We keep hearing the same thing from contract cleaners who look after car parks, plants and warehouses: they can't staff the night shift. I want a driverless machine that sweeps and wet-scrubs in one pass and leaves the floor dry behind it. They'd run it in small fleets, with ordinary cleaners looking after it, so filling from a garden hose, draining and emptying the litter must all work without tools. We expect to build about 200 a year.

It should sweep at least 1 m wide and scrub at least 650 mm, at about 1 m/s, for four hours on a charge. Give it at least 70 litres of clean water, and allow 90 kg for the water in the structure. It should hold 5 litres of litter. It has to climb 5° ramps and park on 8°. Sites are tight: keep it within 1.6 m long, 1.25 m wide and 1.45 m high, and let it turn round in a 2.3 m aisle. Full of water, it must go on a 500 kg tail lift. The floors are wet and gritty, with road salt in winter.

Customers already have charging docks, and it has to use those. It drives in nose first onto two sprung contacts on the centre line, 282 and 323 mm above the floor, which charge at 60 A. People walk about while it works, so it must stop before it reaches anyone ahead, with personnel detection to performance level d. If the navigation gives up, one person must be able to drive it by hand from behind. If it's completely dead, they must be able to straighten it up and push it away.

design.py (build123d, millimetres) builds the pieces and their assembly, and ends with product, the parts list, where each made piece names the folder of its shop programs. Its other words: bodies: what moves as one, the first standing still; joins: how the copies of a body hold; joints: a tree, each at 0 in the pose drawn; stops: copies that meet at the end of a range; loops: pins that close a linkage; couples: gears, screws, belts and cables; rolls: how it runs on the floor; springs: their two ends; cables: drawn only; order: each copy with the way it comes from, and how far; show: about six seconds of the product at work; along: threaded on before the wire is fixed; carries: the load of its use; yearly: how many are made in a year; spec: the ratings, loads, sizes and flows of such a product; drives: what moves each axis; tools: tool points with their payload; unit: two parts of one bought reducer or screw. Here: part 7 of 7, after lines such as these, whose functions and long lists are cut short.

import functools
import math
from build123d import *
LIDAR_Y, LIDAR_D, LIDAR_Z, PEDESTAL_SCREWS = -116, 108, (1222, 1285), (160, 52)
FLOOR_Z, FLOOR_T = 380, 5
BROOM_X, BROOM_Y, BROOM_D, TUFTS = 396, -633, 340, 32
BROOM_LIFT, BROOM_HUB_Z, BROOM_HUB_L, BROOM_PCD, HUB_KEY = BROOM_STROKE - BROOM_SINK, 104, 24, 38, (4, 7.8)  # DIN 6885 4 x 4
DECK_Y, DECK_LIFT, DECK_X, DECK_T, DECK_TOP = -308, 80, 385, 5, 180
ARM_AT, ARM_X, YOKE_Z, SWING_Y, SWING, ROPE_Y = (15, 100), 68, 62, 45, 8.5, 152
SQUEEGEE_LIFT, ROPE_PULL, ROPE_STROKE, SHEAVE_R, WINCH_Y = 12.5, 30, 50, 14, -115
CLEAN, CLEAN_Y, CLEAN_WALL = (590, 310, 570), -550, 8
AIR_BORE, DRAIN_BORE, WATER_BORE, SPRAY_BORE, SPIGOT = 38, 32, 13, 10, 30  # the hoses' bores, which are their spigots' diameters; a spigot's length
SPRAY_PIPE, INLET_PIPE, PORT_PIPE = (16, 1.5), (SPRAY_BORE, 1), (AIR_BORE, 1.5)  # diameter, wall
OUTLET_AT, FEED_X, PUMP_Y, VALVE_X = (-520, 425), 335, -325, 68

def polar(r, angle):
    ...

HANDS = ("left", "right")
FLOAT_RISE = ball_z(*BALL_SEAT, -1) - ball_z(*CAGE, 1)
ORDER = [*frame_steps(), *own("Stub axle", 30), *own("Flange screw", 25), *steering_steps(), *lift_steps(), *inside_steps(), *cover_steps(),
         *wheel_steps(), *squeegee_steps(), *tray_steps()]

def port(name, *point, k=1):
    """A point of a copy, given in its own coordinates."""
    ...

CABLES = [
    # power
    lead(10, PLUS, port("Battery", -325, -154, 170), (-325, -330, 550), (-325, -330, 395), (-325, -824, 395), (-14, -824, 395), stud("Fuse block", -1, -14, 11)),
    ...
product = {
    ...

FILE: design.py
    # The four actuators have no brake of their own: their screws lock themselves
    "drives": [{"joint": "steering", "by": ["Steering motor-1", "Steering shaft-1"], "rated": 60, "peak": 130, "speed": 60},
               {"joint": "traction", "by": ["Traction motor-1", "Traction rotor-1"], "rated": 88, "peak": 200, "speed": 504, "brake": True},
               *({"joint": f"{hand} broom", "by": [f"Broom motor-{k}", f"Broom shaft-{k}"], "rated": 6, "peak": 12, "speed": 600} for k, hand in enumerate(HANDS, 1)),
               *({"joint": f"{hand} broom lift", "by": [f"Broom actuator-{k}", f"Broom actuator rod-{k}"], "rated": 500, "peak": 500, "speed": 10, "brake": True} for k, hand in enumerate(HANDS, 1)),
               *({"joint": f"{end} roller", "by": [f"Roller motor-{k}", f"Roller motor shaft-{k}"], "rated": 5.7, "peak": 12, "speed": 4500} for k, end in ((1, "front"), (2, "rear"))),
               {"joint": "deck lift", "by": ["Deck actuator-1", "Deck actuator rod-1"], "rated": 1500, "peak": 1500, "speed": 10, "brake": True},
               {"joint": "squeegee lift", "by": ["Squeegee actuator-1", "Squeegee actuator rod-1"], "rated": 500, "peak": 500, "speed": 10, "brake": True}],
    "tools": [{"on": "Clean tank-1", "at": [0, CLEAN_Y, FLOOR_Z + CLEAN[2] / 2], "payload_kg": 90}],
    "rolls": {"along": [0, -1, 0], "wheels": [["traction", "Front tyre-1"], ["left wheel", "Rear tyre-1"], ["right wheel", "Rear tyre-2"]], "driven_by": "traction"},
    "carries": [{"on": ["Clean tank-1"], "newtons": 900}, {"on": ["Recovery tank-1"], "newtons": 750}],
    "cables": CABLES,
    "order": ORDER,
    "show": [{"move": {"deck lift": -DECK_LIFT, "left broom": -360, "right broom": 360}, "seconds": 1.2},
             {"move": {"traction": 300, "left broom": -1440, "right broom": 1440, "front roller": 1800, "rear roller": -1800, "squeegee swing": SWING - 2}, "seconds": 2.4, "steady": True},
             {"move": {"deck lift": 0, "left broom lift": BROOM_LIFT, "right broom lift": BROOM_LIFT, "squeegee lift": ROPE_PULL, "squeegee swing": 0}, "seconds": 1.2},
             {"move": {"steering": 80}, "seconds": 0.8}, {"move": {"steering": -80}, "seconds": 1.2},
             {"move": {"steering": 0, "left broom lift": 0, "right broom lift": 0, "squeegee lift": 0}, "seconds": 1}],
    # Mean draw at work: rollers 1040 W, fan 450, traction and steering 250, brooms 60, pump 20, electronics 70; the aged pack gives 7600 Wh.
    "spec": {"grams": 381000, "size": [2 * BROOM_X + BROOM_D, None, LIDAR_Z[1]], "volts": 25.6, "watts": 1890, "run_hours": 4,
             # through the clean tank, the spray bar, the recovery tank and the drain cock; hoses join these stretches
             "flows": [{"of": "water", "bar": 0.05, "in": port("Fill coupling", 0, 0, 40), "out": port("Tank outlet", WATER_BORE + SPIGOT - 4, 0, CLEAN[0] / 2 - FEED_X), "bore": 8},
                       {"of": "water", "bar": 0.3, "in": port("Spray inlet", 0, 0, 36), "out": port("Spray bar", *polar(SPRAY_PIPE[0] / 2 - 0.7, -130), DECK_X - 45), "bore": 1.8},
                       {"of": "air", "bar": -0.18, "in": port("Riser", 0, 0, -SPIGOT), "out": port("Float pipe", 0, 0, 10), "bore": 16, "open": {"float": 0}, "shut": {"float": FLOAT_RISE}},
                       {"of": "water", "bar": 0.1, "in": port("Drain cock", 0, 0, -SPIGOT), "out": port("Drain cock", 0, 0, 76), "bore": 20, "open": {"drain cock": 90}, "shut": {"drain cock": 0}}]},
}
